**Hand-over after the customer visit: small three-jaw gripper**

The customer is a specialist maker of handling parts that sells through dealers. They need a small air-driven, self-centring three-jaw parallel gripper for robots and assembly machines. It holds round parts from outside or from inside a bore. They expect to sell about 1,000 a year.

What it must do:
- Carry a 0.35 kg part at up to 30 m/s².
- Press with at least 70 N per finger at 6 bar, in both directions, 15 mm beyond the face the fingers bolt to. This must hold until the next greasing.
- Change the gripped diameter by 6 mm.
- Run 150 cycles a minute on filtered air at 1.5 to 7 bar.
- Centre a part within 0.05 mm from one grip to the next.

Limits:
- It fits a 55 mm circle and 65 mm of height with the jaws open, without fingers and fittings.
- It weighs no more than 260 g.
- It works indoors in dry cells at 5 to 60 °C.

It must fit what the dealers already stock:
- Adapter plate: three M4 screws equally spaced on a 34 mm circle, and two 3 mm dowels opposite each other on that circle, with one screw midway between them.
- Fingers: two M3 screws 8 mm apart, with a 2 mm key between them.
- Air fittings: M5.
- Switches: 4 mm round drop-in magnetic type, reporting open and closed.

Hoses and switch cables should leave on one side.

Dealers do the repairs. A single jaw must be replaceable from stock without fitting work, and seals must be changeable with ordinary tools. Greasing should not be needed more than once in 4 million cycles.

This is a middle-priced product. Buyers compare prices, but they come back for grippers that last.

The designer's answer:

## What the grip asks of the cylinder

At 30 m/s² plus gravity, a 0.35 kg part pulls with 0.35 × 39.8 = 14 N. Three smooth fingers with a friction of 0.1 then need 46 N each, so the 70 N asked for holds a factor of 1.5.

I rate the force 17 mm above the finger face, a little beyond the brief's 15 mm. For strength I take 7 bar, and also the fault case in which one jaw alone meets the work.

## Wedge or levers

| Drive | For | Against |
|---|---|---|
| Three bell-crank levers, 8 and 3.7 mm arms | Simple milling | Each swings about 49° and slides on line contacts; three levers and three pins more |
| Wedge with hooked ramps | One piece drives all jaws both ways, on flat faces | Ramps must be hardened and ground |

I take the wedge. Flat faces wear slowly, and one solid piece keeps the jaws in step.

The ramp angle sets force against size. With a third of the 264 N pull on each jaw (88 N) and a friction of 0.15 (8.5°):

| Lean from the axis | Piston travel | Force at the ramp | Result |
|---|---|---|---|
| 45° | 3.1 mm | 88 / tan 53.5° = 65 N | Fails before guide friction |
| 30° | 5.3 mm | 88 / tan 38.5° = 111 N | Fails once the grease is spent |
| 25° | 6.6 mm | 88 / tan 33.5° = 133 N | Chosen |
| 20° | 8.4 mm | 88 / tan 28.5° = 162 N | Chamber, pocket and head each grow another 1.8 mm: 64.6 mm high and about 20 g heavier, so no room or mass is left |

Spent grease decides. I take its friction as 0.21 (11.9°). The grip force tips the jaw with 27.9 mm of arm on 15 mm of guide, while the wedge's own pull steadies it and gives back about 13 N. At 25° each finger keeps (88 / tan 36.9° + 13) / (1 + 2 × 0.21 × 27.9 / 15) = 73 N. At 30° it would keep 62 N.

## Bore against mass

The rod is 8 mm. The jaw's guides lose more force because the finger tips the jaw. I estimate that about half of the frictionless force remains.

- **20 mm bore:** (314 − 50) mm² × 0.6 MPa = 158 N, or 113 N a jaw without friction. Half of that fails.
- **25 mm bore:** (491 − 50) × 0.6 = 264 N, or 189 N a jaw without friction, and about 91 N in use.
- **32 mm bore:** with the same wall the body grows from 42 to 49 mm. Scaled by plan area the gripper weighs 245 × (49/42)² = 333 g, which is too heavy.

Two 25 mm pistons in tandem would add a chamber and a partition, 28 mm, and exceed the height limit.

## Stacking 59 mm

From the base up:
- 8 mm for retaining ring and end cap
- 19.4 mm of chamber, for a 12.8 mm piston and 6.6 mm of travel
- 9 mm of partition, with rod seal and bush
- 6.4 mm of pocket, into which the wedge sinks
- 13.4 mm of guide head
- 3 mm of jaw above it

Small bosses stop the piston at both ends, so air always reaches its face.

## Guiding jaws that want to tip

Each jaw is an inverted T in a slot of the head. The foot is 12 × 4.94 mm in a slot 12.3 × 5, and the neck is 5.94 mm in 6. The foot's sides stay clear, so the neck alone guides sideways. The hard coat takes up part of the 0.06 mm play.

A large central hole for the wedge would shorten the guides. Instead the wedge has three 5.5 mm arms that run in the necks of the slots. The head then needs only an 11.6 mm hole and three narrow windows, and carries each jaw over about 15 mm.

On opening at 7 bar a jaw presses with about 344 / 3 / tan 33.5° = 173 N, ignoring guide losses, and with 520 N if it alone meets the work. At the neck's root that is 520 × 25.4 = 13.2 N m, which gives under 105 MPa.

## Hooks that any jaw fits

Each arm ends in an inclined T-rib, 2.6 mm thick, in a 2.64 mm slot in the jaw. Its outer face pushes the jaw open; its back pulls two lips and closes it. Both pieces are ground to size on both faces, so a dealer can replace one jaw. The play at the jaw is 0.04 / cos 25° = 0.044 mm, and the load takes it up on the same side at every grip.

With the jaws closed, the lips bear on 2.3 × 3 mm. At 7 bar that is 308 / 3 / sin 25° = 243 N, or 35 MPa, and three times that when one jaw takes all. Bending of the 2 mm lips governs: 6 × 364 × 1.1 / (3 × 2²) = 200 MPa with one jaw loaded, against about 590 MPa at which the steel's core yields.

## When one jaw takes everything

On opening at 7 bar the piston pushes with 344 N. One jaw alone then loads the wedge sideways with 344 / tan 33.5° = 520 N, and downward with 344 N, 10.2 mm off the axis. The bush sits 18.4 mm below that point and the piston's guide ring 16.6 mm below the bush. The two moments oppose each other, so the ring takes (520 × 18.4 − 344 × 10.2) / 16.6 = 365 N. The bush takes 520 + 365 = 885 N on 8 × 5.7 mm, or 19 MPa. Sintered bronze bears about 55 MPa at rest but only about 14 MPa running, so the bush stands this as a fault case, not as duty. The manual must rule out gripping fixed parts off centre.

## Pieces and processes

At 1,000 a year I cut from bar. An extruded body with its switch grooves would use only some 45 m of profile a year, too little to pay for a die.

| Piece | Material | Process, and what it asks |
|---|---|---|
| Body | Aluminium 6061-T6 | Turned, drilled, milled, anodised; bores open from both ends |
| Guide head | Aluminium 7075-T6 | Turned, milled, hard anodised; slots run out to the rim for the cutter |
| Jaw (3) | 16MnCr5 | Milled, case-hardened, ground, tumbled; threads kept soft |
| Wedge | 16MnCr5 | Turned, milled, case-hardened, ground, tumbled; room for the wheel behind each rib |
| Rod | Stainless 303 | Turned, drilled, ground centreless; one plain diameter |
| Piston, end cap | Aluminium 6061-T6 | Turned, anodised |
| Cover | Stainless 304, 1 mm | Laser-cut, countersunk, tumbled |

Bought parts are the screws, dowel, sintered bronze bush 8 × 12 × 6, POM guide ring, NBR seals, bonded washer, magnet ring and retaining ring.

## Air and switches on one side

Two M5 ports lie one above the other, each with a 1.5 mm drilling into its chamber. The switch grooves run 30° to either side of them, and a magnet ring on the piston works the switches. The gripper has no wiring of its own.

One M4 bolt clamps piston, hollow rod and wedge. Its bore would let air leak from both chambers, so a bonded washer seals the bolt head and an O-ring seals rod to piston.

The lower drilling ends in a 25.6 mm relief. The piston seal, 25.4 mm when free, passes it uncut at assembly.

## Getting the wedge past the jaws

1. Press bush and dowel into the body, then work the rod seal into its groove from below.
2. Slide the greased jaws into the head and set them 1.2 mm beyond open.
3. Lower the wedge until its ribs meet the jaws' lips, then push it home; it draws the jaws in.
4. Screw on the cover, which makes the wedge captive.
5. Bolt the head to the body.
6. Push in piston and rod from below, then fit the central bolt, end cap and retaining ring.

For greasing, the fingers and the cover come off. For seals the gripper leaves its plate. The ring comes out with pliers, and an M3 screw draws the cap. The rod seal lies behind the pressed-in bush, which would need a puller, but only 1 mm from the chamber. So it is changed from below, with piston and rod out: a pick lifts the old ring, and the new one, 11 mm wide, is squeezed to 8 mm and passes the 8.3 mm hole on edge. The bush stays. To change a jaw, the cover, end cap and central bolt come out, so that the wedge can lift off its hooks.

## Check against the brief

| Target | Verdict |
|---|---|
| 70 N per finger until greasing | Not shown: closing gives about 91 N with fresh grease and 73 N with spent, or 75 N at the brief's own 15 mm; opening gives more, as the piston pushes with 295 N. The seals' drag is not in these sums and must come out of that small margin, which about 19 N of drag uses up. The drag must be worked out, and the 70 N is to be tested with the grease spent; if it falls short, the bore must grow |
| 0.35 kg at 30 m/s² | Met by estimate at 6 bar: 3 × 73 × 0.1 = 22 N against 14 N; **missed** at 1.5 bar, where a quarter of that is left. Both fall short of the factor of 2 usual for grippers, so the data sheet calls for fingers that hold the part by shape, with a lip or groove. For a part without such an edge the target stays missed, and the data sheet gives 22 / 2 / 39.8 = 0.28 kg at 6 bar and a quarter of that at 1.5 bar. This stays open: the customer is to be asked whether such fingers or masses will do; if not, the bore must grow, and the mass limit with it, and for 1.5 bar the 55 mm circle too |
| 6 mm on the diameter | Met at nominal sizes: hook play would leave 5.9 of a bare 6.0, so the piston travels 6.6 mm instead of 3 / tan 25° = 6.4 mm. That gives 2 × (3.08 − 0.044) = 6.07 mm; the drawings must keep the tolerances of chamber, piston, cap and hooks within the 0.07 mm left |
| 150 cycles a minute | To be tested; at 200 mm/s both strokes take 66 ms of 400 |
| 1.5 to 7 bar | To be tested; 66 N of pull at 1.5 bar |
| Centring within 0.05 mm | In doubt: the play of rod and guide ring lets the wedge shift 0.02 + 0.035 × 18.4 / 16.6 = 0.06 mm either way, and the jaws with it. Where side loads change between grips, both need closer fits; then to be tested |
| 55 mm circle, 65 mm high | Met: 49 mm over the open jaws' feet, 59.2 mm high |
| 260 g | Likely but not shown: 245 g is an estimate, only 6% under the limit; the pieces' masses must be summed from the model and a first gripper weighed |
| 5 to 60 °C | To be tested; NBR and POM suit it |
| Plate, finger, fitting and switch interfaces; one-sided connections | Met in size and place; the switches' signals are to be tested |
| Jaw and seal replacement | Met for the jaws and for the seals of piston and cap; met by size for the rod seal, which passes the 8.3 mm hole from below without a bush puller. How easily it seats by hand, 28 mm up the bore, is to be tested |
| 4 million cycles between greasings | To be tested; 5 million planned |
| Middle price | Not costed; prices for 1,000 a year must be obtained before release |

Trade-offs, with the valve and throttles, which the gripper lacks, still to be agreed with the customer:
- There is no spring, so the grip is lost when the air fails. A double pilot-operated check valve at the ports, with a hand vent, must keep the pressure in; how long it holds, and whether it still opens at 1.5 bar, are to be tested.
- The slots have no wipers, which suits only dry, clean cells.
- The stops are metal on metal, so the host must throttle the air.

design.py (build123d, millimetres) builds the pieces and their assembly, and ends with product, the parts list, where each made piece names the folder of its shop programs. Its other words: bodies: what moves as one, the first standing still; joins: how the copies of a body hold; joints: a tree, each at 0 in the pose drawn; flexible: thin and springy; stops: copies that meet at the end of a range; loops: pins that close a linkage; order: each copy with the way it comes from, and how far; show: about six seconds of the product at work; stands: false if it is held, hung or bolted down; mounted: what a wall, door or bench holds; along: threaded on before the wire is fixed; part_of: the larger machine; carries: the load of its use; yearly: how many are made in a year; spec: the ratings, loads, sizes and flows of such a product; aside: pushed off its place meanwhile; drives: what moves each axis; tools: tool points with their payload.

FILE: design.py
"""Pneumatic three-jaw parallel gripper: 25 mm bore, double-acting, wedge hook drive, 6 mm stroke on the diameter."""
from math import cos, radians, sin, tan

from build123d import *


# Threads: diameter, pitch, tap drill
M2, M3, M4, M5 = (2, 0.4, 1.6), (3, 0.5, 2.5), (4, 0.7, 3.3), (5, 0.8, 4.2)
DRILL_POINT = 140
MOUTH = 0.15  # chamfer of tapped and reamed holes
EDGE, LEAD = 0.5, 0.3  # chamfers of outer edges, and of seats and spigots
SEAL_LEAD = 30  # angle of the cones that seals pass, and of the jaws' lead-ins

# Drive
BORE = 25
JAW_STROKE = 3.08  # 3 and the hooks' play
JAW_ANGLES = (90, 210, 330)
SCREW_ANGLES = tuple(a - 60 for a in JAW_ANGLES)
RAMP = 25  # lean of the wedge's ramps from the axis
SLOPE = tan(radians(RAMP))
TRAVEL = JAW_STROKE / SLOPE

# Body
BODY_D, BODY_H = 42, 42.8
CHAMBER_Z, CHAMBER_H, PARTITION = 8, 19.4, 9
CHAMBER_TOP = CHAMBER_Z + CHAMBER_H
POCKET_D, POCKET_Z = 27, CHAMBER_TOP + PARTITION  # room for the wedge, H8 seat of the head's spigot
CAP_SEAT_D, CAP_SEAT_H = 26, 6.3
RELIEF_D, RELIEF_TOP = 25.6, 8.4  # the lower air drilling ends here, clear of the passing piston seal (25.4 free)
RELIEF_Z = CAP_SEAT_H + (CAP_SEAT_D - RELIEF_D) / 2 / tan(radians(SEAL_LEAD))
BORE_Z = RELIEF_TOP + (RELIEF_D - BORE) / 2 / tan(radians(SEAL_LEAD))
RING_Z, RING_GROOVE_D, RING_GROOVE_W = 1.5, 27.2, 1.3  # diameter and width to DIN 472 for a 26 bore
ROD_D = 8  # H7 in bush, piston and wedge
ROD_HOLE_D = ROD_D + 0.3  # the rod never touches the partition
BUSH_D, BUSH_L, BUSH_PRESS = 12, 6, 0.03  # ISO 2795 bush 8 x 12 x 6, r7 in an H7 seat
BUSH_Z = POCKET_Z - BUSH_L
ROD_GROOVE_D, ROD_GROOVE_W = 10.5, 2  # for an O-ring 8 x 1.5, put in from the chamber; the bush closes the groove
ROD_GROOVE_Z = BUSH_Z - ROD_GROOVE_W
HEAD_THREAD, HEAD_DRILL = 10, 12.5  # depths for the head screws
BASE_PCD, BASE_THREAD, BASE_DRILL = 34, 8, 10.5  # three M4 for the host's adapter plate
BASE_PIN_D, BASE_PIN_DEPTH, BASE_PIN_ANGLES = 3, 4, (0, 180)  # for ISO 2338 dowels
BASE_PIN_HOLE_D = BASE_PIN_D + 0.02  # 3 H8 once anodised
REAM_STOCK, REAM_ROOM = 0.2, 1  # a dowel hole is drilled so much smaller and deeper
PORT_ZS = (7.5, 26.4)  # M5 x 0.8 ports at the rear: the lower opens, the upper closes
PORT_SEAT_D, PORT_SEAT_R, PORT_THREAD, PORT_DRILL, AIR_D = 9, 20.4, 5, 6.3, 1.5
C_SLOT_D, C_SLOT_MOUTH, C_SLOT_R, C_SLOT_ANGLES = 4.2, 3, 18.5, (60, 120)  # 4 mm C-slots for drop-in switches

# Guide head, z from its underside
HEAD_D, HEAD_H = 48.5, 13.4
SPIGOT_D, SPIGOT_H = POCKET_D - 0.06, 2
SLOT_Z, SLOT_W, SLOT_H, NECK_SLOT_W = 3, 12.3, 5, 6  # T-slots
LEDGE_EDGE = 0.25  # clears the corner that the wheel leaves at the root of a jaw's neck
HEAD_BORE_D = 11.6  # passes the wedge's hub; floors and ledges run in to it and carry a jaw over 15 mm
WINDOW_W, WINDOW_REACH, WINDOW_R = 6.2, 12, 1.6  # windows in the slots' floors that the wedge's arms sink into
NECK_LEAD_R = 9.5  # under the cover the slots are chamfered so far out, to lead the wedge's arms in
TAP_ROOM_D, TAP_ROOM_R = 12, 3.4  # the T-slot cutter makes room under the cover screws' threads
HEAD_PCD, SCREW_HOLE_D, CBORE_D, CBORE_H = 34.5, 4.5, 7.8, 5.8
DOWEL_D, DOWEL_L, DOWEL_ANGLE = 2.5, 6, 0  # clocks the head
DOWEL_PRESS_D, DOWEL_SLIP_D, DOWEL_IN_BODY, DOWEL_IN_HEAD = DOWEL_D - 0.02, DOWEL_D + 0.1, 3.5, 3
DOWEL_SLOT_L = 3.2  # a radial slot, so that the dowel leaves the centring to the spigot

# Cover
COVER_D = 25
COVER_T = 1
RECESS_D, RECESS_H = COVER_D + 0.5, 0.6  # its seat in the head, 0.4 over the lifted wedge
NOTCH_W, NOTCH_R = 6.6, 6.3  # 0.4 clear of the closed jaw
COVER_PCD, COVER_HOLE_D, COVER_SINK_D = 16, 3, 4.4  # countersinks to ISO 15065 for M2
CONE_RELIEF_D = 2.8  # the screws' cones reach 0.2 into the head and stay clear of it

# Jaw, x from its inner face and z from its sole
GUIDE_PLAY = 0.06  # the head's hard coat takes up 0.025 of it
JAW_OPEN_R, JAW_L, JAW_H = 9.8, 14, 13.4
NECK_W, FOOT_W, FOOT_T = NECK_SLOT_W - GUIDE_PLAY, 12, SLOT_H - GUIDE_PLAY
JAW_EDGE = 0.15
KEY_W, KEY_H = 2, 2  # H9 slot for the finger's key
FINGER_PITCH = 8
FINGER_XS = ((JAW_L - FINGER_PITCH) / 2, (JAW_L + FINGER_PITCH) / 2)
FINGER_THREAD, FINGER_DRILL = 5, 6.5
HOOK_L, LIP_T = 3, 2  # the foot runs on inward and holds an inclined T-slot, whose lips hook behind the wedge's rib
T_SLOT_W, T_MOUTH_W, FLARE_AT = 6.5, 3.2, 0.6  # the mouth flares at its upper end
SHOULDER_X = 0.9  # where the slot's floor, which the wedge pushes on, passes the top of the foot
HOOK_PLAY = 0.04  # slot H7 and rib h6, each ground to size on both faces: any jaw fits any arm
GREASE_D, GREASE_H, GREASE_XS, GREASE_Y = 3, 0.3, (3, 10), 5  # grease pockets in ledges and sole

# Wedge, z from the underside of its arms
WEDGE_D, WEDGE_H, ARM_W, ARM_ROOT_R = 21.2, 7.9, 5.5, 4.5  # its arms pass down through the necks of the head's slots
WEDGE_RISE = 1.5  # of the arms' underside over the slots' floor, jaws open
TIP_LEAD = 0.5  # chamfer under the arms' tips
HUB_D, HUB_H, HUB_STEP, HUB_SEAT_H, WEDGE_THREAD = 11, 4, 0.2, 2, 7.5
RIB_T, STEM_W = 2.6, T_MOUTH_W - 0.3  # each arm ends in an inclined T-rib
LIP_GROOVE_W = 2.6  # room behind the rib for the jaw's lip, and for the grinding wheel
HOOK_GAP = RIB_T + HOOK_PLAY
RAMP_Z = FOOT_T + GUIDE_PLAY / 2 - WEDGE_RISE
RAMP_R = JAW_OPEN_R + SHOULDER_X - HOOK_PLAY / 2 / cos(radians(RAMP))  # where a ramp's face passes RAMP_Z
JAW_ENTRY = 1.2  # the jaws wait so far beyond open, +-0.4, while the wedge goes in

# Piston and rod, z from their lower ends
PISTON_D, PISTON_H = BORE - 0.4, CHAMBER_H - TRAVEL  # only seal and guide ring touch the bore
BOSS_D, UPPER_BOSS_H = 14, 1.5  # stop bosses on piston and cap let the air onto the faces
BAND_GROOVE_Z, BAND_GROOVE_D, BAND_GROOVE_W = 1, 22, 2.5  # for a guide ring 25 x 22 x 2.4
SEAL_GROOVE_Z, SEAL_GROOVE_D, SEAL_GROOVE_W = 4.4, 18, 2.65  # for a piston seal 25 x 18 x 2.4
MAGNET_GROOVE_Z, MAGNET_GROOVE_D, MAGNET_GROOVE_W = 7.9, 20, 2.5
BOLT_HOLE_D, BOLT_CBORE_D, BOLT_CBORE_H, PISTON_SEAT_H = 4.3, 8.5, 6.4, 3.5
WASHER_SEAT_D, WASHER_SEAT_H = 7.2, 0.8  # centres the bonded seal 4.5 x 7 x 1 within 0.1
PISTON_HOLE_D = 4.1  # leaves 0.2 of seat inside that seal's lip
JOINT_GROOVE_D, JOINT_GROOVE_W = 9.55, 1.3  # for an O-ring 8 x 1
JOINT_GROOVE_Z = PISTON_H - (PISTON_SEAT_H + JOINT_GROOVE_W) / 2
ROD_PLAY = 0.04

# End cap, z from its outer face
RING_T = 1.2
CAP_Z = RING_Z + RING_T
CAP_D, CAP_H, CAP_RIM_H = CAP_SEAT_D - 0.08, CHAMBER_Z - CAP_Z, 4.3
CAP_PLAY = 0.2  # it can be pushed so far past its place, so that the ring always snaps in
CAP_CONE_Z = CAP_SEAT_H - CAP_Z - CAP_PLAY  # its cone stops in the cone below the relief
CAP_TOP_D = CAP_D - 2 * (CAP_RIM_H - CAP_CONE_Z) * tan(radians(SEAL_LEAD))
CAP_GROOVE_Z, CAP_GROOVE_D, CAP_GROOVE_W = 0.9, 23.6, 2  # for an O-ring 23 x 1.5
PULLER_THREAD, PULLER_DRILL = 3, 3.8  # blind M3, to draw the cap for a seal change

# Bought parts
HEAD_SCREW_L, BOLT_L, COVER_SCREW_L = 16, 30, 4
COVER_SCREW_HEAD_D = 3.8
WASHER_T, SEAL_W, MAGNET_D, MAGNET_W = 1, 2.4, 24.5, 2.4
BAND_W, BAND_PLAY = 2.4, 0.06  # the anodising takes up half of the guide ring's play

# Heights in the product, jaws open
FLOOR_Z = BODY_H + SLOT_Z
WEDGE_Z = FLOOR_Z + WEDGE_RISE
JAW_Z = FLOOR_Z + GUIDE_PLAY / 2
COVER_Z = BODY_H + HEAD_H - RECESS_H
PISTON_Z = CHAMBER_TOP - PISTON_H
ROD_Z = CHAMBER_TOP - PISTON_SEAT_H
ROD_L = WEDGE_Z - HUB_H + HUB_SEAT_H - ROD_Z
BOLT_Z = PISTON_Z + BOLT_CBORE_H - WASHER_T
GRIP_Z = BODY_H + HEAD_H + 20  # where the forces are rated

ABOVE = (Align.CENTER, Align.CENTER, Align.MIN)
BELOW = (Align.CENTER, Align.CENTER, Align.MAX)
OUTWARD = (Align.MIN, Align.CENTER)


def polar(r, angle, z=0):
    return (r * cos(radians(angle)), r * sin(radians(angle)), z)


def cone(step):
    """Length of a lead-in over a step."""
    return step / tan(radians(SEAL_LEAD))


def groove(r, floor_d, z, width):
    """The four corners of a groove in a half section, from z over width."""
    return [(r, z), (floor_d / 2, z), (floor_d / 2, z + width), (r, z + width)]


def blind_hole(d, depth, drill_d, drill_depth):
    """A blind hole down from z = 0: drilled, then tapped or reamed to d, and chamfered."""
    point = drill_d / 2 / tan(radians(DRILL_POINT / 2))
    with BuildPart() as hole:
        with BuildSketch(Plane.XZ):
            Polygon((0, 0), (0, -drill_depth - point), (drill_d / 2, -drill_depth), (drill_d / 2, 0), align=None)
            Polygon((0, 0), (0, -depth), (d / 2, -depth), (d / 2, -MOUTH), (d / 2 + MOUTH, 0), align=None)
        revolve(axis=Axis.Z)
    return hole.part


def tapped_hole(thread, depth, drill_depth):
    return blind_hole(thread[0], depth, thread[2], drill_depth)


def dowel_hole(pin_d, d, depth):
    return blind_hole(d, depth, pin_d - REAM_STOCK, depth + REAM_ROOM)


def make_body():
    r, seat, pocket, rod = BODY_D / 2, CAP_SEAT_D / 2, POCKET_D / 2, ROD_HOLE_D / 2
    bush, gland, relief = BUSH_D / 2, ROD_GROOVE_D / 2, RELIEF_D / 2
    ring_top = RING_Z + RING_GROOVE_W
    with BuildPart() as body:
        with BuildSketch(Plane.XZ):
            Polygon((r - EDGE, 0), (r, EDGE), (r, BODY_H - LEAD), (r - LEAD, BODY_H),
                    (pocket + LEAD, BODY_H), (pocket, BODY_H - LEAD), (pocket, POCKET_Z),
                    (bush + LEAD, POCKET_Z), (bush, POCKET_Z - cone(LEAD)), (bush, BUSH_Z),
                    (gland + MOUTH, BUSH_Z), (gland, BUSH_Z - cone(MOUTH)), (gland, ROD_GROOVE_Z), (rod, ROD_GROOVE_Z),
                    (rod, CHAMBER_TOP + LEAD), (rod + LEAD, CHAMBER_TOP),
                    (BORE / 2, CHAMBER_TOP), (BORE / 2, BORE_Z),
                    (relief, RELIEF_TOP), (relief, RELIEF_Z), (seat, CAP_SEAT_H),
                    (seat, ring_top + cone(LEAD)), (seat + LEAD, ring_top),  # leads the cap's O-ring past the ring groove
                    *groove(seat, RING_GROOVE_D, RING_Z, RING_GROOVE_W)[2::-1],
                    (seat, cone(LEAD)), (seat + LEAD, 0), align=None)
        revolve(axis=Axis.Z)
        # Switch grooves
        with BuildSketch():
            with Locations([Rot(Z=a) * Pos(C_SLOT_R, 0) for a in C_SLOT_ANGLES]):
                Circle(C_SLOT_D / 2)
                Rectangle(C_SLOT_D, C_SLOT_MOUTH, align=OUTWARD)
        extrude(amount=BODY_H, mode=Mode.SUBTRACT)
        # Head screws and dowel
        with Locations([polar(HEAD_PCD / 2, a, BODY_H) for a in SCREW_ANGLES]):
            add(tapped_hole(M4, HEAD_THREAD, HEAD_DRILL), mode=Mode.SUBTRACT)
        with Locations(polar(HEAD_PCD / 2, DOWEL_ANGLE, BODY_H)):
            add(dowel_hole(DOWEL_D, DOWEL_PRESS_D, DOWEL_IN_BODY), mode=Mode.SUBTRACT)
        # Mounting face
        with Locations([Pos(polar(BASE_PCD / 2, a)) * Rot(X=180) for a in SCREW_ANGLES]):
            add(tapped_hole(M4, BASE_THREAD, BASE_DRILL), mode=Mode.SUBTRACT)
        with Locations([Pos(polar(BASE_PCD / 2, a)) * Rot(X=180) for a in BASE_PIN_ANGLES]):
            add(dowel_hole(BASE_PIN_D, BASE_PIN_HOLE_D, BASE_PIN_DEPTH), mode=Mode.SUBTRACT)
        # Air ports: seat, thread and drilling into the chamber
        with Locations([Pos(0, PORT_SEAT_R, z) * Rot(X=-90) for z in PORT_ZS]):
            Cylinder(PORT_SEAT_D / 2, r, align=ABOVE, mode=Mode.SUBTRACT)
            add(tapped_hole(M5, PORT_THREAD, PORT_DRILL), mode=Mode.SUBTRACT)
            Cylinder(AIR_D / 2, PORT_SEAT_R, align=BELOW, mode=Mode.SUBTRACT)
    return body.part


def make_guide_head():
    r, spigot, bore = HEAD_D / 2, SPIGOT_D / 2, HEAD_BORE_D / 2
    neck, ledge, recess = NECK_SLOT_W / 2, SLOT_Z + SLOT_H, HEAD_H - RECESS_H
    with BuildPart() as head:
        with BuildSketch(Plane.XZ):
            Polygon((bore + LEAD, recess), (bore, recess - LEAD), (bore, LEAD - SPIGOT_H), (bore + LEAD, -SPIGOT_H),
                    (spigot - LEAD, -SPIGOT_H), (spigot, LEAD - SPIGOT_H), (spigot, 0),
                    (r - EDGE, 0), (r, EDGE), (r, HEAD_H - EDGE), (r - EDGE, HEAD_H),
                    (RECESS_D / 2, HEAD_H), (RECESS_D / 2, recess), align=None)
        revolve(axis=Axis.Z)
        # T-slots
        for a in JAW_ANGLES:
            with BuildSketch(Plane.YZ.rotated((0, 0, a))):
                Polygon((0, SLOT_Z), (SLOT_W / 2, SLOT_Z), (SLOT_W / 2, ledge), (neck + LEDGE_EDGE, ledge),
                        (neck, ledge + LEDGE_EDGE), (neck, HEAD_H), (0, HEAD_H), align=None)
                mirror(about=Plane.YZ)
            extrude(amount=HEAD_D, mode=Mode.SUBTRACT)
        # Windows and lead-ins for the wedge's arms
        with BuildSketch(Plane.XY.offset(-SPIGOT_H)):
            with Locations([Rot(Z=a) for a in JAW_ANGLES]):
                RectangleRounded(WINDOW_REACH, WINDOW_W, WINDOW_R, align=OUTWARD)
        extrude(amount=SPIGOT_H + SLOT_Z, mode=Mode.SUBTRACT)
        for a in JAW_ANGLES:
            with BuildSketch(Pos(polar(NECK_LEAD_R / 2, a, recess))):
                SlotCenterToCenter(NECK_LEAD_R, NECK_SLOT_W + 2 * LEAD, rotation=a)
            extrude(amount=-2 * LEAD, taper=45, mode=Mode.SUBTRACT)
        # Head screws, cover screws and dowel
        with Locations([polar(HEAD_PCD / 2, a, HEAD_H) for a in SCREW_ANGLES]):
            CounterBoreHole(SCREW_HOLE_D / 2, CBORE_D / 2, CBORE_H)
            Cone(CBORE_D / 2, CBORE_D / 2 + MOUTH, MOUTH, align=BELOW, mode=Mode.SUBTRACT)
        with Locations([polar(TAP_ROOM_R, a, SLOT_Z) for a in SCREW_ANGLES]):
            Cylinder(TAP_ROOM_D / 2, SLOT_H, align=ABOVE, mode=Mode.SUBTRACT)
        with Locations([polar(COVER_PCD / 2, a, recess) for a in SCREW_ANGLES]):
            CounterSinkHole(M2[0] / 2, CONE_RELIEF_D / 2, recess - ledge, counter_sink_angle=90)
        with BuildSketch():
            with Locations(Rot(Z=DOWEL_ANGLE) * Pos(HEAD_PCD / 2, 0)):
                SlotOverall(DOWEL_SLOT_L, DOWEL_SLIP_D)
        extrude(amount=DOWEL_IN_HEAD, mode=Mode.SUBTRACT)
        chamfer(head.edges(Select.LAST).group_by(Axis.Z)[0], MOUTH)
    return head.part


def make_jaw():
    shoulder = Plane(Pos(SHOULDER_X, 0, FOOT_T) * Rot(Y=-90 - RAMP))
    mouth, run_out = T_MOUTH_W / 2, cone(LEAD)
    with BuildPart() as jaw:
        with BuildSketch():
            with Locations((-HOOK_L, 0)):
                RectangleRounded(HOOK_L + JAW_L, FOOT_W, LEAD, align=OUTWARD)
        extrude(amount=FOOT_T)
        # Sole and ledges end in bevels, which lead the foot into its slot and ride on the grease
        with BuildSketch(Plane.XZ):
            Polygon((-HOOK_L, FOOT_T), (-HOOK_L, FOOT_T - LEAD), (run_out - HOOK_L, FOOT_T), align=None)
            Polygon((JAW_L, FOOT_T), (JAW_L - run_out, FOOT_T), (JAW_L, FOOT_T - LEAD), align=None)
            Polygon((JAW_L, 0), (JAW_L, LEAD), (JAW_L - run_out, 0), align=None)
        extrude(amount=FOOT_W, both=True, mode=Mode.SUBTRACT)
        # Neck
        with BuildSketch(Plane.XY.offset(FOOT_T / 2)):
            RectangleRounded(JAW_L, NECK_W, LEAD, align=OUTWARD)
        extrude(amount=JAW_H - FOOT_T / 2)
        chamfer(jaw.edges().group_by(Axis.Z)[-1], JAW_EDGE)
        # Hook: a T-slot for the wedge's rib, its flared mouth, and the lips' back
        with BuildSketch(shoulder):
            Rectangle(2 * JAW_H, T_SLOT_W)
        extrude(amount=HOOK_GAP, mode=Mode.SUBTRACT)
        with BuildSketch(shoulder.offset(HOOK_GAP)):
            Polygon((-JAW_H, 0), (FLARE_AT + cone(mouth), 0), (FLARE_AT + cone(mouth), 2 * mouth), (FLARE_AT, mouth),
                    (-JAW_H, mouth), align=None)
            mirror(about=Plane.XZ)
        extrude(amount=JAW_H, mode=Mode.SUBTRACT)
        split(bisect_by=shoulder.offset(HOOK_GAP + LIP_T), keep=Keep.BOTTOM)
        # Grease pockets
        with Locations([(x, y, FOOT_T) for x in GREASE_XS for y in (-GREASE_Y, GREASE_Y)]):
            Cylinder(GREASE_D / 2, GREASE_H, align=BELOW, mode=Mode.SUBTRACT)
        with BuildSketch(Pos(GREASE_XS[-1], 0)):
            SlotOverall(2 * GREASE_Y, GREASE_D, rotation=90)
        extrude(amount=GREASE_H, mode=Mode.SUBTRACT)
        # Finger face
        with Locations((JAW_L / 2, 0, JAW_H)):
            Box(KEY_W, FOOT_W, KEY_H, align=BELOW, mode=Mode.SUBTRACT)
        with Locations([(x, 0, JAW_H) for x in FINGER_XS]):
            add(tapped_hole(M3, FINGER_THREAD, FINGER_DRILL), mode=Mode.SUBTRACT)
    return jaw.part


def make_wedge():
    r, hub = WEDGE_D / 2, HUB_D / 2
    seat_z = HUB_SEAT_H - HUB_H
    with BuildPart() as wedge:
        with BuildSketch(Plane.XZ):
            Polygon((ROD_D / 2 + LEAD, -HUB_H), (hub - LEAD, -HUB_H), (hub, LEAD - HUB_H), (hub, 0),
                    (r - TIP_LEAD, 0), (r, TIP_LEAD), (r, WEDGE_H),
                    (M4[2] / 2, WEDGE_H), (M4[2] / 2, seat_z + WEDGE_THREAD), (M4[0] / 2, seat_z + WEDGE_THREAD),
                    (M4[0] / 2, seat_z), (ROD_D / 2, seat_z), (ROD_D / 2, LEAD - HUB_H), align=None)
        revolve(axis=Axis.Z)
        # Three arms
        with BuildSketch(Plane.XY.offset(-HUB_STEP)) as gaps:
            Circle(WEDGE_D)
            with Locations([Rot(Z=a) for a in JAW_ANGLES]):
                Rectangle(2 * WEDGE_D, ARM_W, align=OUTWARD, mode=Mode.SUBTRACT)
            fillet(gaps.vertices().sort_by_distance((0, 0, 0))[:3], ARM_ROOT_R)
        extrude(amount=HUB_STEP + WEDGE_H, mode=Mode.SUBTRACT)
        # On each a ramp, and behind it a groove on either side for the jaw's lips
        with Locations([Rot(Z=a) * Pos(RAMP_R, 0, RAMP_Z) * Rot(Y=90 - RAMP) for a in JAW_ANGLES]):
            Box(WEDGE_D, FOOT_W, WEDGE_H, align=ABOVE, mode=Mode.SUBTRACT)
            with Locations([(0, side * (STEM_W + ARM_W) / 2, -RIB_T) for side in (-1, 1)]):
                Box(WEDGE_D, ARM_W, LIP_GROOVE_W, align=BELOW, mode=Mode.SUBTRACT)
    return wedge.part


def make_piston():
    r, boss, rod = PISTON_D / 2, BOSS_D / 2, ROD_D / 2
    hole, cbore, washer = PISTON_HOLE_D / 2, BOLT_CBORE_D / 2, WASHER_SEAT_D / 2
    top, seat_z, washer_z = PISTON_H - UPPER_BOSS_H, PISTON_H - PISTON_SEAT_H, BOLT_CBORE_H - WASHER_SEAT_H
    with BuildPart() as piston:
        with BuildSketch(Plane.XZ):
            Polygon((cbore + LEAD, 0), (r - LEAD, 0), (r, LEAD),
                    *groove(r, BAND_GROOVE_D, BAND_GROOVE_Z, BAND_GROOVE_W),
                    *groove(r, SEAL_GROOVE_D, SEAL_GROOVE_Z, SEAL_GROOVE_W),
                    *groove(r, MAGNET_GROOVE_D, MAGNET_GROOVE_Z, MAGNET_GROOVE_W),
                    (r, top - LEAD), (r - LEAD, top), (boss, top), (boss, PISTON_H),
                    (rod + LEAD, PISTON_H), (rod, PISTON_H - LEAD),
                    *groove(rod, JOINT_GROOVE_D, JOINT_GROOVE_Z, JOINT_GROOVE_W)[::-1],
                    (rod, seat_z), (hole, seat_z), (hole, BOLT_CBORE_H), (washer, BOLT_CBORE_H), (washer, washer_z),
                    (cbore, washer_z - cone(cbore - washer)), (cbore, LEAD), align=None)
        revolve(axis=Axis.Z)
    return piston.part


def make_rod():
    r, hole = (ROD_D - ROD_PLAY) / 2, BOLT_HOLE_D / 2
    with BuildPart() as rod:
        with BuildSketch(Plane.XZ):
            Polygon((hole, 0), (r - LEAD, 0), (r, cone(LEAD)), (r, ROD_L - cone(LEAD)), (r - LEAD, ROD_L), (hole, ROD_L),
                    align=None)
        revolve(axis=Axis.Z)
    return rod.part


def make_end_cap():
    r, boss = CAP_D / 2, BOSS_D / 2
    with BuildPart() as cap:
        with BuildSketch(Plane.XZ):
            Polygon((0, 0), (r - MOUTH, 0), (r, MOUTH), *groove(r, CAP_GROOVE_D, CAP_GROOVE_Z, CAP_GROOVE_W),
                    (r, CAP_CONE_Z), (CAP_TOP_D / 2, CAP_RIM_H), (boss, CAP_RIM_H), (boss, CAP_H), (0, CAP_H), align=None)
        revolve(axis=Axis.Z)
        with Locations(Rot(X=180)):
            add(tapped_hole(M3, PULLER_THREAD, PULLER_DRILL), mode=Mode.SUBTRACT)
    return cap.part


def make_cover():
    with BuildPart() as cover:
        with BuildSketch():
            Circle(COVER_D / 2)
            with Locations([Rot(Z=a) * Pos(NOTCH_R, 0) for a in JAW_ANGLES]):
                Rectangle(COVER_D, NOTCH_W, align=OUTWARD, mode=Mode.SUBTRACT)
        extrude(amount=COVER_T)
        with Locations([polar(COVER_PCD / 2, a, COVER_T) for a in SCREW_ANGLES]):
            CounterSinkHole(COVER_HOLE_D / 2, COVER_SINK_D / 2, counter_sink_angle=90)
    return cover.part


def socket_screw(length):
    """ISO 4762 M4."""
    with BuildPart() as screw:
        Cylinder(3.5, 4, align=ABOVE)
        Cylinder(M4[0] / 2, length, align=BELOW)
        rims = screw.edges().filter_by(GeomType.CIRCLE).sort_by(Axis.Z)
        chamfer([rims[0], rims[-1]], LEAD)
        with BuildSketch(Plane.XY.offset(4)):
            RegularPolygon(1.5, 6, major_radius=False)
        extrude(amount=-2.2, mode=Mode.SUBTRACT)
        with Locations((0, 0, 4)):
            Cone(1.4, 1.85, 0.3, align=BELOW, mode=Mode.SUBTRACT)
    return screw.part


def make_head_screw():
    return socket_screw(HEAD_SCREW_L)


def make_central_bolt():
    return socket_screw(BOLT_L)


def make_cover_screw():
    """ISO 7046 M2, cross recess; the top of its head is z = 0."""
    r, head = M2[0] / 2, COVER_SCREW_HEAD_D / 2
    rim = COVER_SINK_D / 2 - head
    with BuildPart() as screw:
        with BuildSketch(Plane.XZ):
            Polygon((0, 0), (0, -COVER_SCREW_L), (r - 0.2, -COVER_SCREW_L), (r, 0.2 - COVER_SCREW_L),
                    (r, r - head - rim), (head, -rim), (head, 0), align=None)
        revolve(axis=Axis.Z)
        for plane in (Plane.XZ, Plane.YZ):
            with BuildSketch(plane):
                Polygon((-1, 0), (-0.3, -1.1), (0.3, -1.1), (1, 0), align=None)
            extrude(amount=0.25, both=True, mode=Mode.SUBTRACT)
    return screw.part


def make_dowel():
    with BuildPart() as dowel:
        Cylinder(DOWEL_D / 2, DOWEL_L, align=ABOVE)
        chamfer(dowel.edges().filter_by(GeomType.CIRCLE), 0.2)
    return dowel.part


def o_ring(bore, cord):
    with BuildPart() as ring:
        Torus((bore + cord) / 2, cord / 2)
    return ring.part


def make_rod_seal():
    return o_ring(ROD_D, 1.5)


def make_joint_seal():
    return o_ring(ROD_D, 1)


def make_cap_seal():
    return o_ring(23, 1.5)


def make_piston_seal():
    """Double-acting profile ring at its free size, 0.2 into groove and bore; its middle plane is z = 0."""
    with BuildPart() as seal:
        with BuildSketch(Plane.XZ):
            with Locations(((BORE + SEAL_GROOVE_D) / 4, 0)):
                SlotOverall((BORE - SEAL_GROOVE_D) / 2 + 0.4, SEAL_W)
                with Locations((0, SEAL_W / 2 + 0.2), (0, -SEAL_W / 2 - 0.2)):
                    Circle(0.7, mode=Mode.SUBTRACT)
        revolve(axis=Axis.Z)
    return seal.part


def make_rod_bush():
    """ISO 2795, with its bore as pressed in."""
    with BuildPart() as bush:
        Cylinder((BUSH_D + BUSH_PRESS) / 2, BUSH_L, align=ABOVE)
        chamfer(bush.edges().filter_by(GeomType.CIRCLE), LEAD)
        Hole(ROD_D / 2)
        chamfer(bush.edges(Select.LAST).filter_by(GeomType.CIRCLE), MOUTH)
    return bush.part


def make_guide_ring():
    """Slit, so that it opens over the piston."""
    with BuildPart() as ring:
        with BuildSketch():
            Circle((BORE - BAND_PLAY) / 2)
            Circle(BAND_GROOVE_D / 2, mode=Mode.SUBTRACT)
            Rectangle(BORE, 1, align=OUTWARD, mode=Mode.SUBTRACT)
        extrude(amount=BAND_W)
    return ring.part


def make_magnet_ring():
    """Rubber-bonded NdFeB, slit so that it opens over the piston."""
    with BuildPart() as ring:
        with BuildSketch():
            Circle(MAGNET_D / 2)
            Circle(MAGNET_GROOVE_D / 2, mode=Mode.SUBTRACT)
            Rectangle(MAGNET_D, 0.3, align=OUTWARD, mode=Mode.SUBTRACT)
        extrude(amount=MAGNET_W)
    return ring.part


def make_sealing_washer():
    with BuildPart() as washer:
        Cylinder(7 / 2, WASHER_T, align=ABOVE)
        Hole(4.5 / 2)
    return washer.part


def make_retaining_ring():
    """DIN 472 26 x 1.2 as it sits in its groove."""
    lugs = [polar(11.6, a) for a in (-18, 18)]
    with BuildPart() as ring:
        with BuildSketch():
            Circle(RING_GROOVE_D / 2)
            with Locations((0.6, 0)):
                Circle(11.4, mode=Mode.SUBTRACT)
            Rectangle(RING_GROOVE_D, 7, align=OUTWARD, mode=Mode.SUBTRACT)
            with Locations(lugs):
                Circle(1.9)
                Circle(1, mode=Mode.SUBTRACT)
        extrude(amount=RING_T)
    return ring.part


if __name__ == "__main__":
    jaw, head_screw, cover_screw = make_jaw(), make_head_screw(), make_cover_screw()
    assembly = Compound(children=[
        Location((0, 0, 0)) * make_body(),  # Body-1
        Location((0, 0, BODY_H)) * make_guide_head(),  # Guide head-1
        *[Location(polar(JAW_OPEN_R, a, JAW_Z), (0, 0, a)) * jaw for a in JAW_ANGLES],  # Jaw
        Location((0, 0, WEDGE_Z)) * make_wedge(),  # Wedge-1
        Location((0, 0, ROD_Z)) * make_rod(),  # Rod-1
        Location((0, 0, PISTON_Z)) * make_piston(),  # Piston-1
        Location((0, 0, CAP_Z)) * make_end_cap(),  # End cap-1
        Location((0, 0, COVER_Z)) * make_cover(),  # Cover-1
        *[Location(polar(HEAD_PCD / 2, a, BODY_H + HEAD_H - CBORE_H)) * head_screw for a in SCREW_ANGLES],  # Head screw
        *[Location(polar(COVER_PCD / 2, a, COVER_Z + COVER_T)) * cover_screw for a in SCREW_ANGLES],  # Cover screw
        Location(polar(HEAD_PCD / 2, DOWEL_ANGLE, BODY_H - DOWEL_IN_BODY)) * make_dowel(),  # Dowel-1
        Location((0, 0, BOLT_Z), (180, 0, 0)) * make_central_bolt(),  # Central bolt-1
        Location((0, 0, BOLT_Z)) * make_sealing_washer(),  # Sealing washer-1
        Location((0, 0, PISTON_Z + SEAL_GROOVE_Z + SEAL_GROOVE_W / 2)) * make_piston_seal(),  # Piston seal-1
        Location((0, 0, PISTON_Z + MAGNET_GROOVE_Z)) * make_magnet_ring(),  # Magnet ring-1
        Location((0, 0, PISTON_Z + BAND_GROOVE_Z)) * make_guide_ring(),  # Guide ring-1
        Location((0, 0, BUSH_Z)) * make_rod_bush(),  # Rod bush-1
        Location((0, 0, PISTON_Z + JOINT_GROOVE_Z + JOINT_GROOVE_W / 2)) * make_joint_seal(),  # Joint seal-1
        Location((0, 0, ROD_GROOVE_Z + ROD_GROOVE_W / 2)) * make_rod_seal(),  # Rod seal-1
        Location((0, 0, CAP_Z + CAP_GROOVE_Z + CAP_GROOVE_W / 2)) * make_cap_seal(),  # Cap seal-1
        Location((0, 0, RING_Z)) * make_retaining_ring(),  # Retaining ring-1
    ])

JAWS = list(enumerate(JAW_ANGLES, 1))
UP, DOWN = [0, 0, 1], [0, 0, -1]

product = {
    "name": "Pneumatic three-jaw parallel gripper, 25 mm bore",
    "yearly": 1000,
    "pieces": {
        "Body": {"folder": "body", "material": "aluminium 6061-T6", "finish": "#98a6a9 anodised aluminium"},
        "Guide head": {"folder": "guide_head", "material": "aluminium 7075-T6", "finish": "#36383c anodised aluminium"},
        "Jaw": {"folder": "jaw", "material": "case-hardening steel 16MnCr5", "finish": "#a0a2a0 steel"},
        "Wedge": {"folder": "wedge", "material": "case-hardening steel 16MnCr5", "finish": "#55524f steel"},
        "Rod": {"folder": "rod", "material": "stainless steel 303", "finish": "stainless steel"},
        "Piston": {"folder": "piston", "material": "aluminium 6061-T6", "finish": "anodised aluminium"},
        "End cap": {"folder": "end_cap", "material": "aluminium 6061-T6", "finish": "anodised aluminium"},
        "Cover": {"folder": "cover", "material": "stainless steel 304", "finish": "stainless steel"},
        "Head screw": {"bought": f"ISO4762 M4x{HEAD_SCREW_L}", "finish": "stainless steel"},
        "Cover screw": {"bought": f"countersunk cross-recess screw ISO 7046 M2x{COVER_SCREW_L}",
                        "material": "stainless steel 304", "finish": "stainless steel", "grams": 0.15,
                        "threads": [{"male": True, "d": M2[0], "pitch": M2[1], "from": [0, 0, -1.2], "to": [0, 0, -COVER_SCREW_L]}]},
        "Dowel": {"bought": f"ISO2338 {DOWEL_D}x{DOWEL_L}"},
        "Central bolt": {"bought": f"ISO4762 M4x{BOLT_L}"},
        "Sealing washer": {"bought": "bonded sealing washer M4, 4.5 x 7 x 1, steel with NBR lip",
                           "material": "mild steel S235", "finish": "zinc steel", "grams": 0.2},
        "Piston seal": {"bought": "pneumatic piston seal 25 x 18 x 2.4, double-acting, NBR",
                        "material": "rubber NBR", "finish": "black rubber", "grams": 0.6},
        "Magnet ring": {"bought": "slit piston magnet ring 24.5 x 20 x 2.4, NBR-bonded NdFeB, 0.55 T, magnetised axially",
                        "material": "rubber NBR", "finish": "black rubber", "grams": 1.9},
        "Guide ring": {"bought": "slit piston guide ring 25 x 22 x 2.4, POM", "material": "acetal (POM)",
                       "finish": "white plastic", "grams": 0.4, "flexible": True},
        "Rod bush": {"bought": f"plain bush ISO 2795 {ROD_D} x {BUSH_D} x {BUSH_L}, oil-impregnated sintered bronze",
                     "material": "sintered bronze", "finish": "bronze", "grams": 2.5},
        "Joint seal": {"bought": "ORING 8x1", "material": "rubber NBR"},
        "Rod seal": {"bought": "ORING 8x1.5", "material": "rubber NBR"},
        "Cap seal": {"bought": "ORING 23x1.5", "material": "rubber NBR"},
        "Retaining ring": {"bought": "internal circlip DIN 472 26 x 1.2", "material": "spring steel",
                           "finish": "blackened steel", "grams": 1.7, "flexible": True},
    },
    "bodies": {
        "housing": ["Body-1"],
        "piston": ["Piston-1", "Rod-1", "Wedge-1", "Central bolt-1", "Sealing washer-1", "Piston seal-1", "Magnet ring-1",
                   "Guide ring-1", "Joint seal-1"],
        **{f"jaw {n}": [f"Jaw-{n}"] for n, a in JAWS},
    },
    # All screws have removable thread locker: central bolt 1.8 N m, head screws 2.5 N m, cover screws 0.25 N m.
    "joins": [["Dowel-1", "Body-1", "press"], ["Rod bush-1", "Body-1", "press"]],
    "joints": [
        {"name": "stroke", "type": "slide", "on": "housing", "moves": "piston", "at": [0, 0, CHAMBER_TOP], "axis": DOWN,
         "range": [0, TRAVEL]},
        *[{"name": f"jaw {n}", "type": "slide", "on": "housing", "moves": f"jaw {n}",
           "at": polar(JAW_OPEN_R + JAW_L / 2, a, JAW_Z + FOOT_T / 2), "axis": polar(-1, a), "range": [0, JAW_STROKE]}
          for n, a in JAWS],
    ],
    "stops": [{"joint": "stroke", "at": 0, "between": ["Piston-1", "Body-1"]},
              {"joint": "stroke", "at": TRAVEL, "between": ["Piston-1", "End cap-1"]}],
    "loops": [{"between": ["piston", f"jaw {n}"], "type": "slot", "at": polar(RAMP_R, a, WEDGE_Z + RAMP_Z),
               "axis": polar(1, a + 90), "along": polar(-SLOPE, a, 1)} for n, a in JAWS],
    # Supply: filtered air at 1.5 to 7 bar from the host's 5/2 valve. The lower port opens the jaws, the upper closes them.
    # The cylinder pulls with 264 N at 6 bar and 308 N at 7 bar; it pushes with 295 N and 344 N.
    # At 6 bar and a friction of 0.15, a jaw closes with 91 to 95 N and opens with 96 to 108 N at the grip point.
    # The gripper has no electrics of its own: the piston's magnet works the host's two 24 V switches in the C-slots.
    "drives": [{"joint": "stroke", "by": ["Body-1", "Piston-1"], "rated": 264, "peak": 308, "speed": 200}],
    "tools": [{"on": "Guide head-1", "at": [0, 0, GRIP_Z], "payload_kg": 0.35}],
    # Grease: lithium soap with PTFE, NLGI 2, fit for NBR. 0.2 g on bore, rod and seals; 0.5 g in the head's slots, the jaws'
    # pockets and hooks and on the wedge's ribs, renewed under the cover every 5 million cycles
    "order": [
        {"put": ["Body-1"]},
        {"put": ["Rod bush-1"], "from": UP, "travel": 20},
        {"put": ["Dowel-1"], "from": UP, "travel": 10},
        {"put": ["Rod seal-1"], "from": DOWN, "travel": 40},
        # The greased jaws go in one by one and are set JAW_ENTRY beyond open. The wedge comes straight down from above, in view,
        # until its ribs lie on the jaws' lips. Head and wedge are then pushed together, and the ribs draw the jaws in.
        # The wedge is now captive: downward the jaws' feet meet before it can unhook, and upward the cover stops it.
        {"group": "head", "steps": [
            {"put": ["Guide head-1"]},
            *[{"put": [f"Jaw-{n}"], "from": polar(1, a), "travel": 25} for n, a in JAWS],
            {"put": ["Wedge-1"], "from": UP, "travel": 20,
             "aside": {"Guide head-1": [0, 0, -JAW_ENTRY / SLOPE],
                       **{f"Jaw-{n}": polar(JAW_ENTRY, a, -JAW_ENTRY / SLOPE) for n, a in JAWS}}},
            {"put": ["Cover-1"], "from": UP, "travel": 10},
            {"put": ["Cover screw-1", "Cover screw-2", "Cover screw-3"], "from": UP, "travel": 12}]},
        {"put": ["@head"], "from": UP, "travel": 15},
        {"put": ["Head screw-1", "Head screw-2", "Head screw-3"], "from": UP, "travel": 25},
        {"group": "piston", "steps": [
            {"put": ["Piston-1"]},
            {"put": ["Piston seal-1"], "from": DOWN, "travel": 10},
            {"put": ["Guide ring-1"], "from": DOWN, "travel": 10},
            {"put": ["Magnet ring-1"], "from": UP, "travel": 10},
            {"put": ["Joint seal-1"], "from": UP, "travel": 10},
            {"put": ["Rod-1"], "from": UP, "travel": 10}]},
        {"put": ["@piston"], "from": DOWN, "travel": 50},
        {"group": "bolt", "steps": [{"put": ["Central bolt-1"]}, {"put": ["Sealing washer-1"], "from": UP, "travel": 35}]},
        {"put": ["@bolt"], "from": DOWN, "travel": 55},
        {"group": "cap", "steps": [{"put": ["End cap-1"]}, {"put": ["Cap seal-1"], "from": UP, "travel": 10}]},
        {"put": ["@cap"], "from": DOWN, "travel": 15},
        {"put": ["Retaining ring-1"], "from": DOWN, "travel": 10},
    ],
    "show": [{"move": {"stroke": to}, "seconds": seconds} for seconds in (1.4, 0.8, 0.4, 0.4) for to in (TRAVEL, 0)],
    "carries": [{"on": [f"Jaw-{n}" for n, a in JAWS], "newtons": 350}],  # static load along the axis, an estimate
    "stands": False,  # bolted to its host by the base
    "mounted": ["Body-1"],
    "part_of": "handling robot",
    "spec": {
        "grams": 245,
        "size": [HEAD_D, HEAD_D, FLOOR_Z + JAW_H],
        "mates": [["Body-1", "M5"], ["Body-1", f"PCD {BASE_PCD}"], ["Jaw-1", "M3"]],
        "work": [{"drive": "stroke", "by": "fluid", "out": "jaw 1", "travel": JAW_STROKE, "newtons": 70, "rated": 264}],
        "loads": [{"in": "Body-1", "bar": 7},
                  {"on": "Jaw-1", "newtons": 155, "way": polar(-1, JAW_ANGLES[0]), "at": polar(JAW_OPEN_R, JAW_ANGLES[0], GRIP_Z)}],
        "flows": [{"of": "air", "bar": 7, "in": [0, PORT_SEAT_R - 1, z], "out": [0, BORE / 2 - 2, z], "bore": AIR_D} for z in PORT_ZS],
    },
}
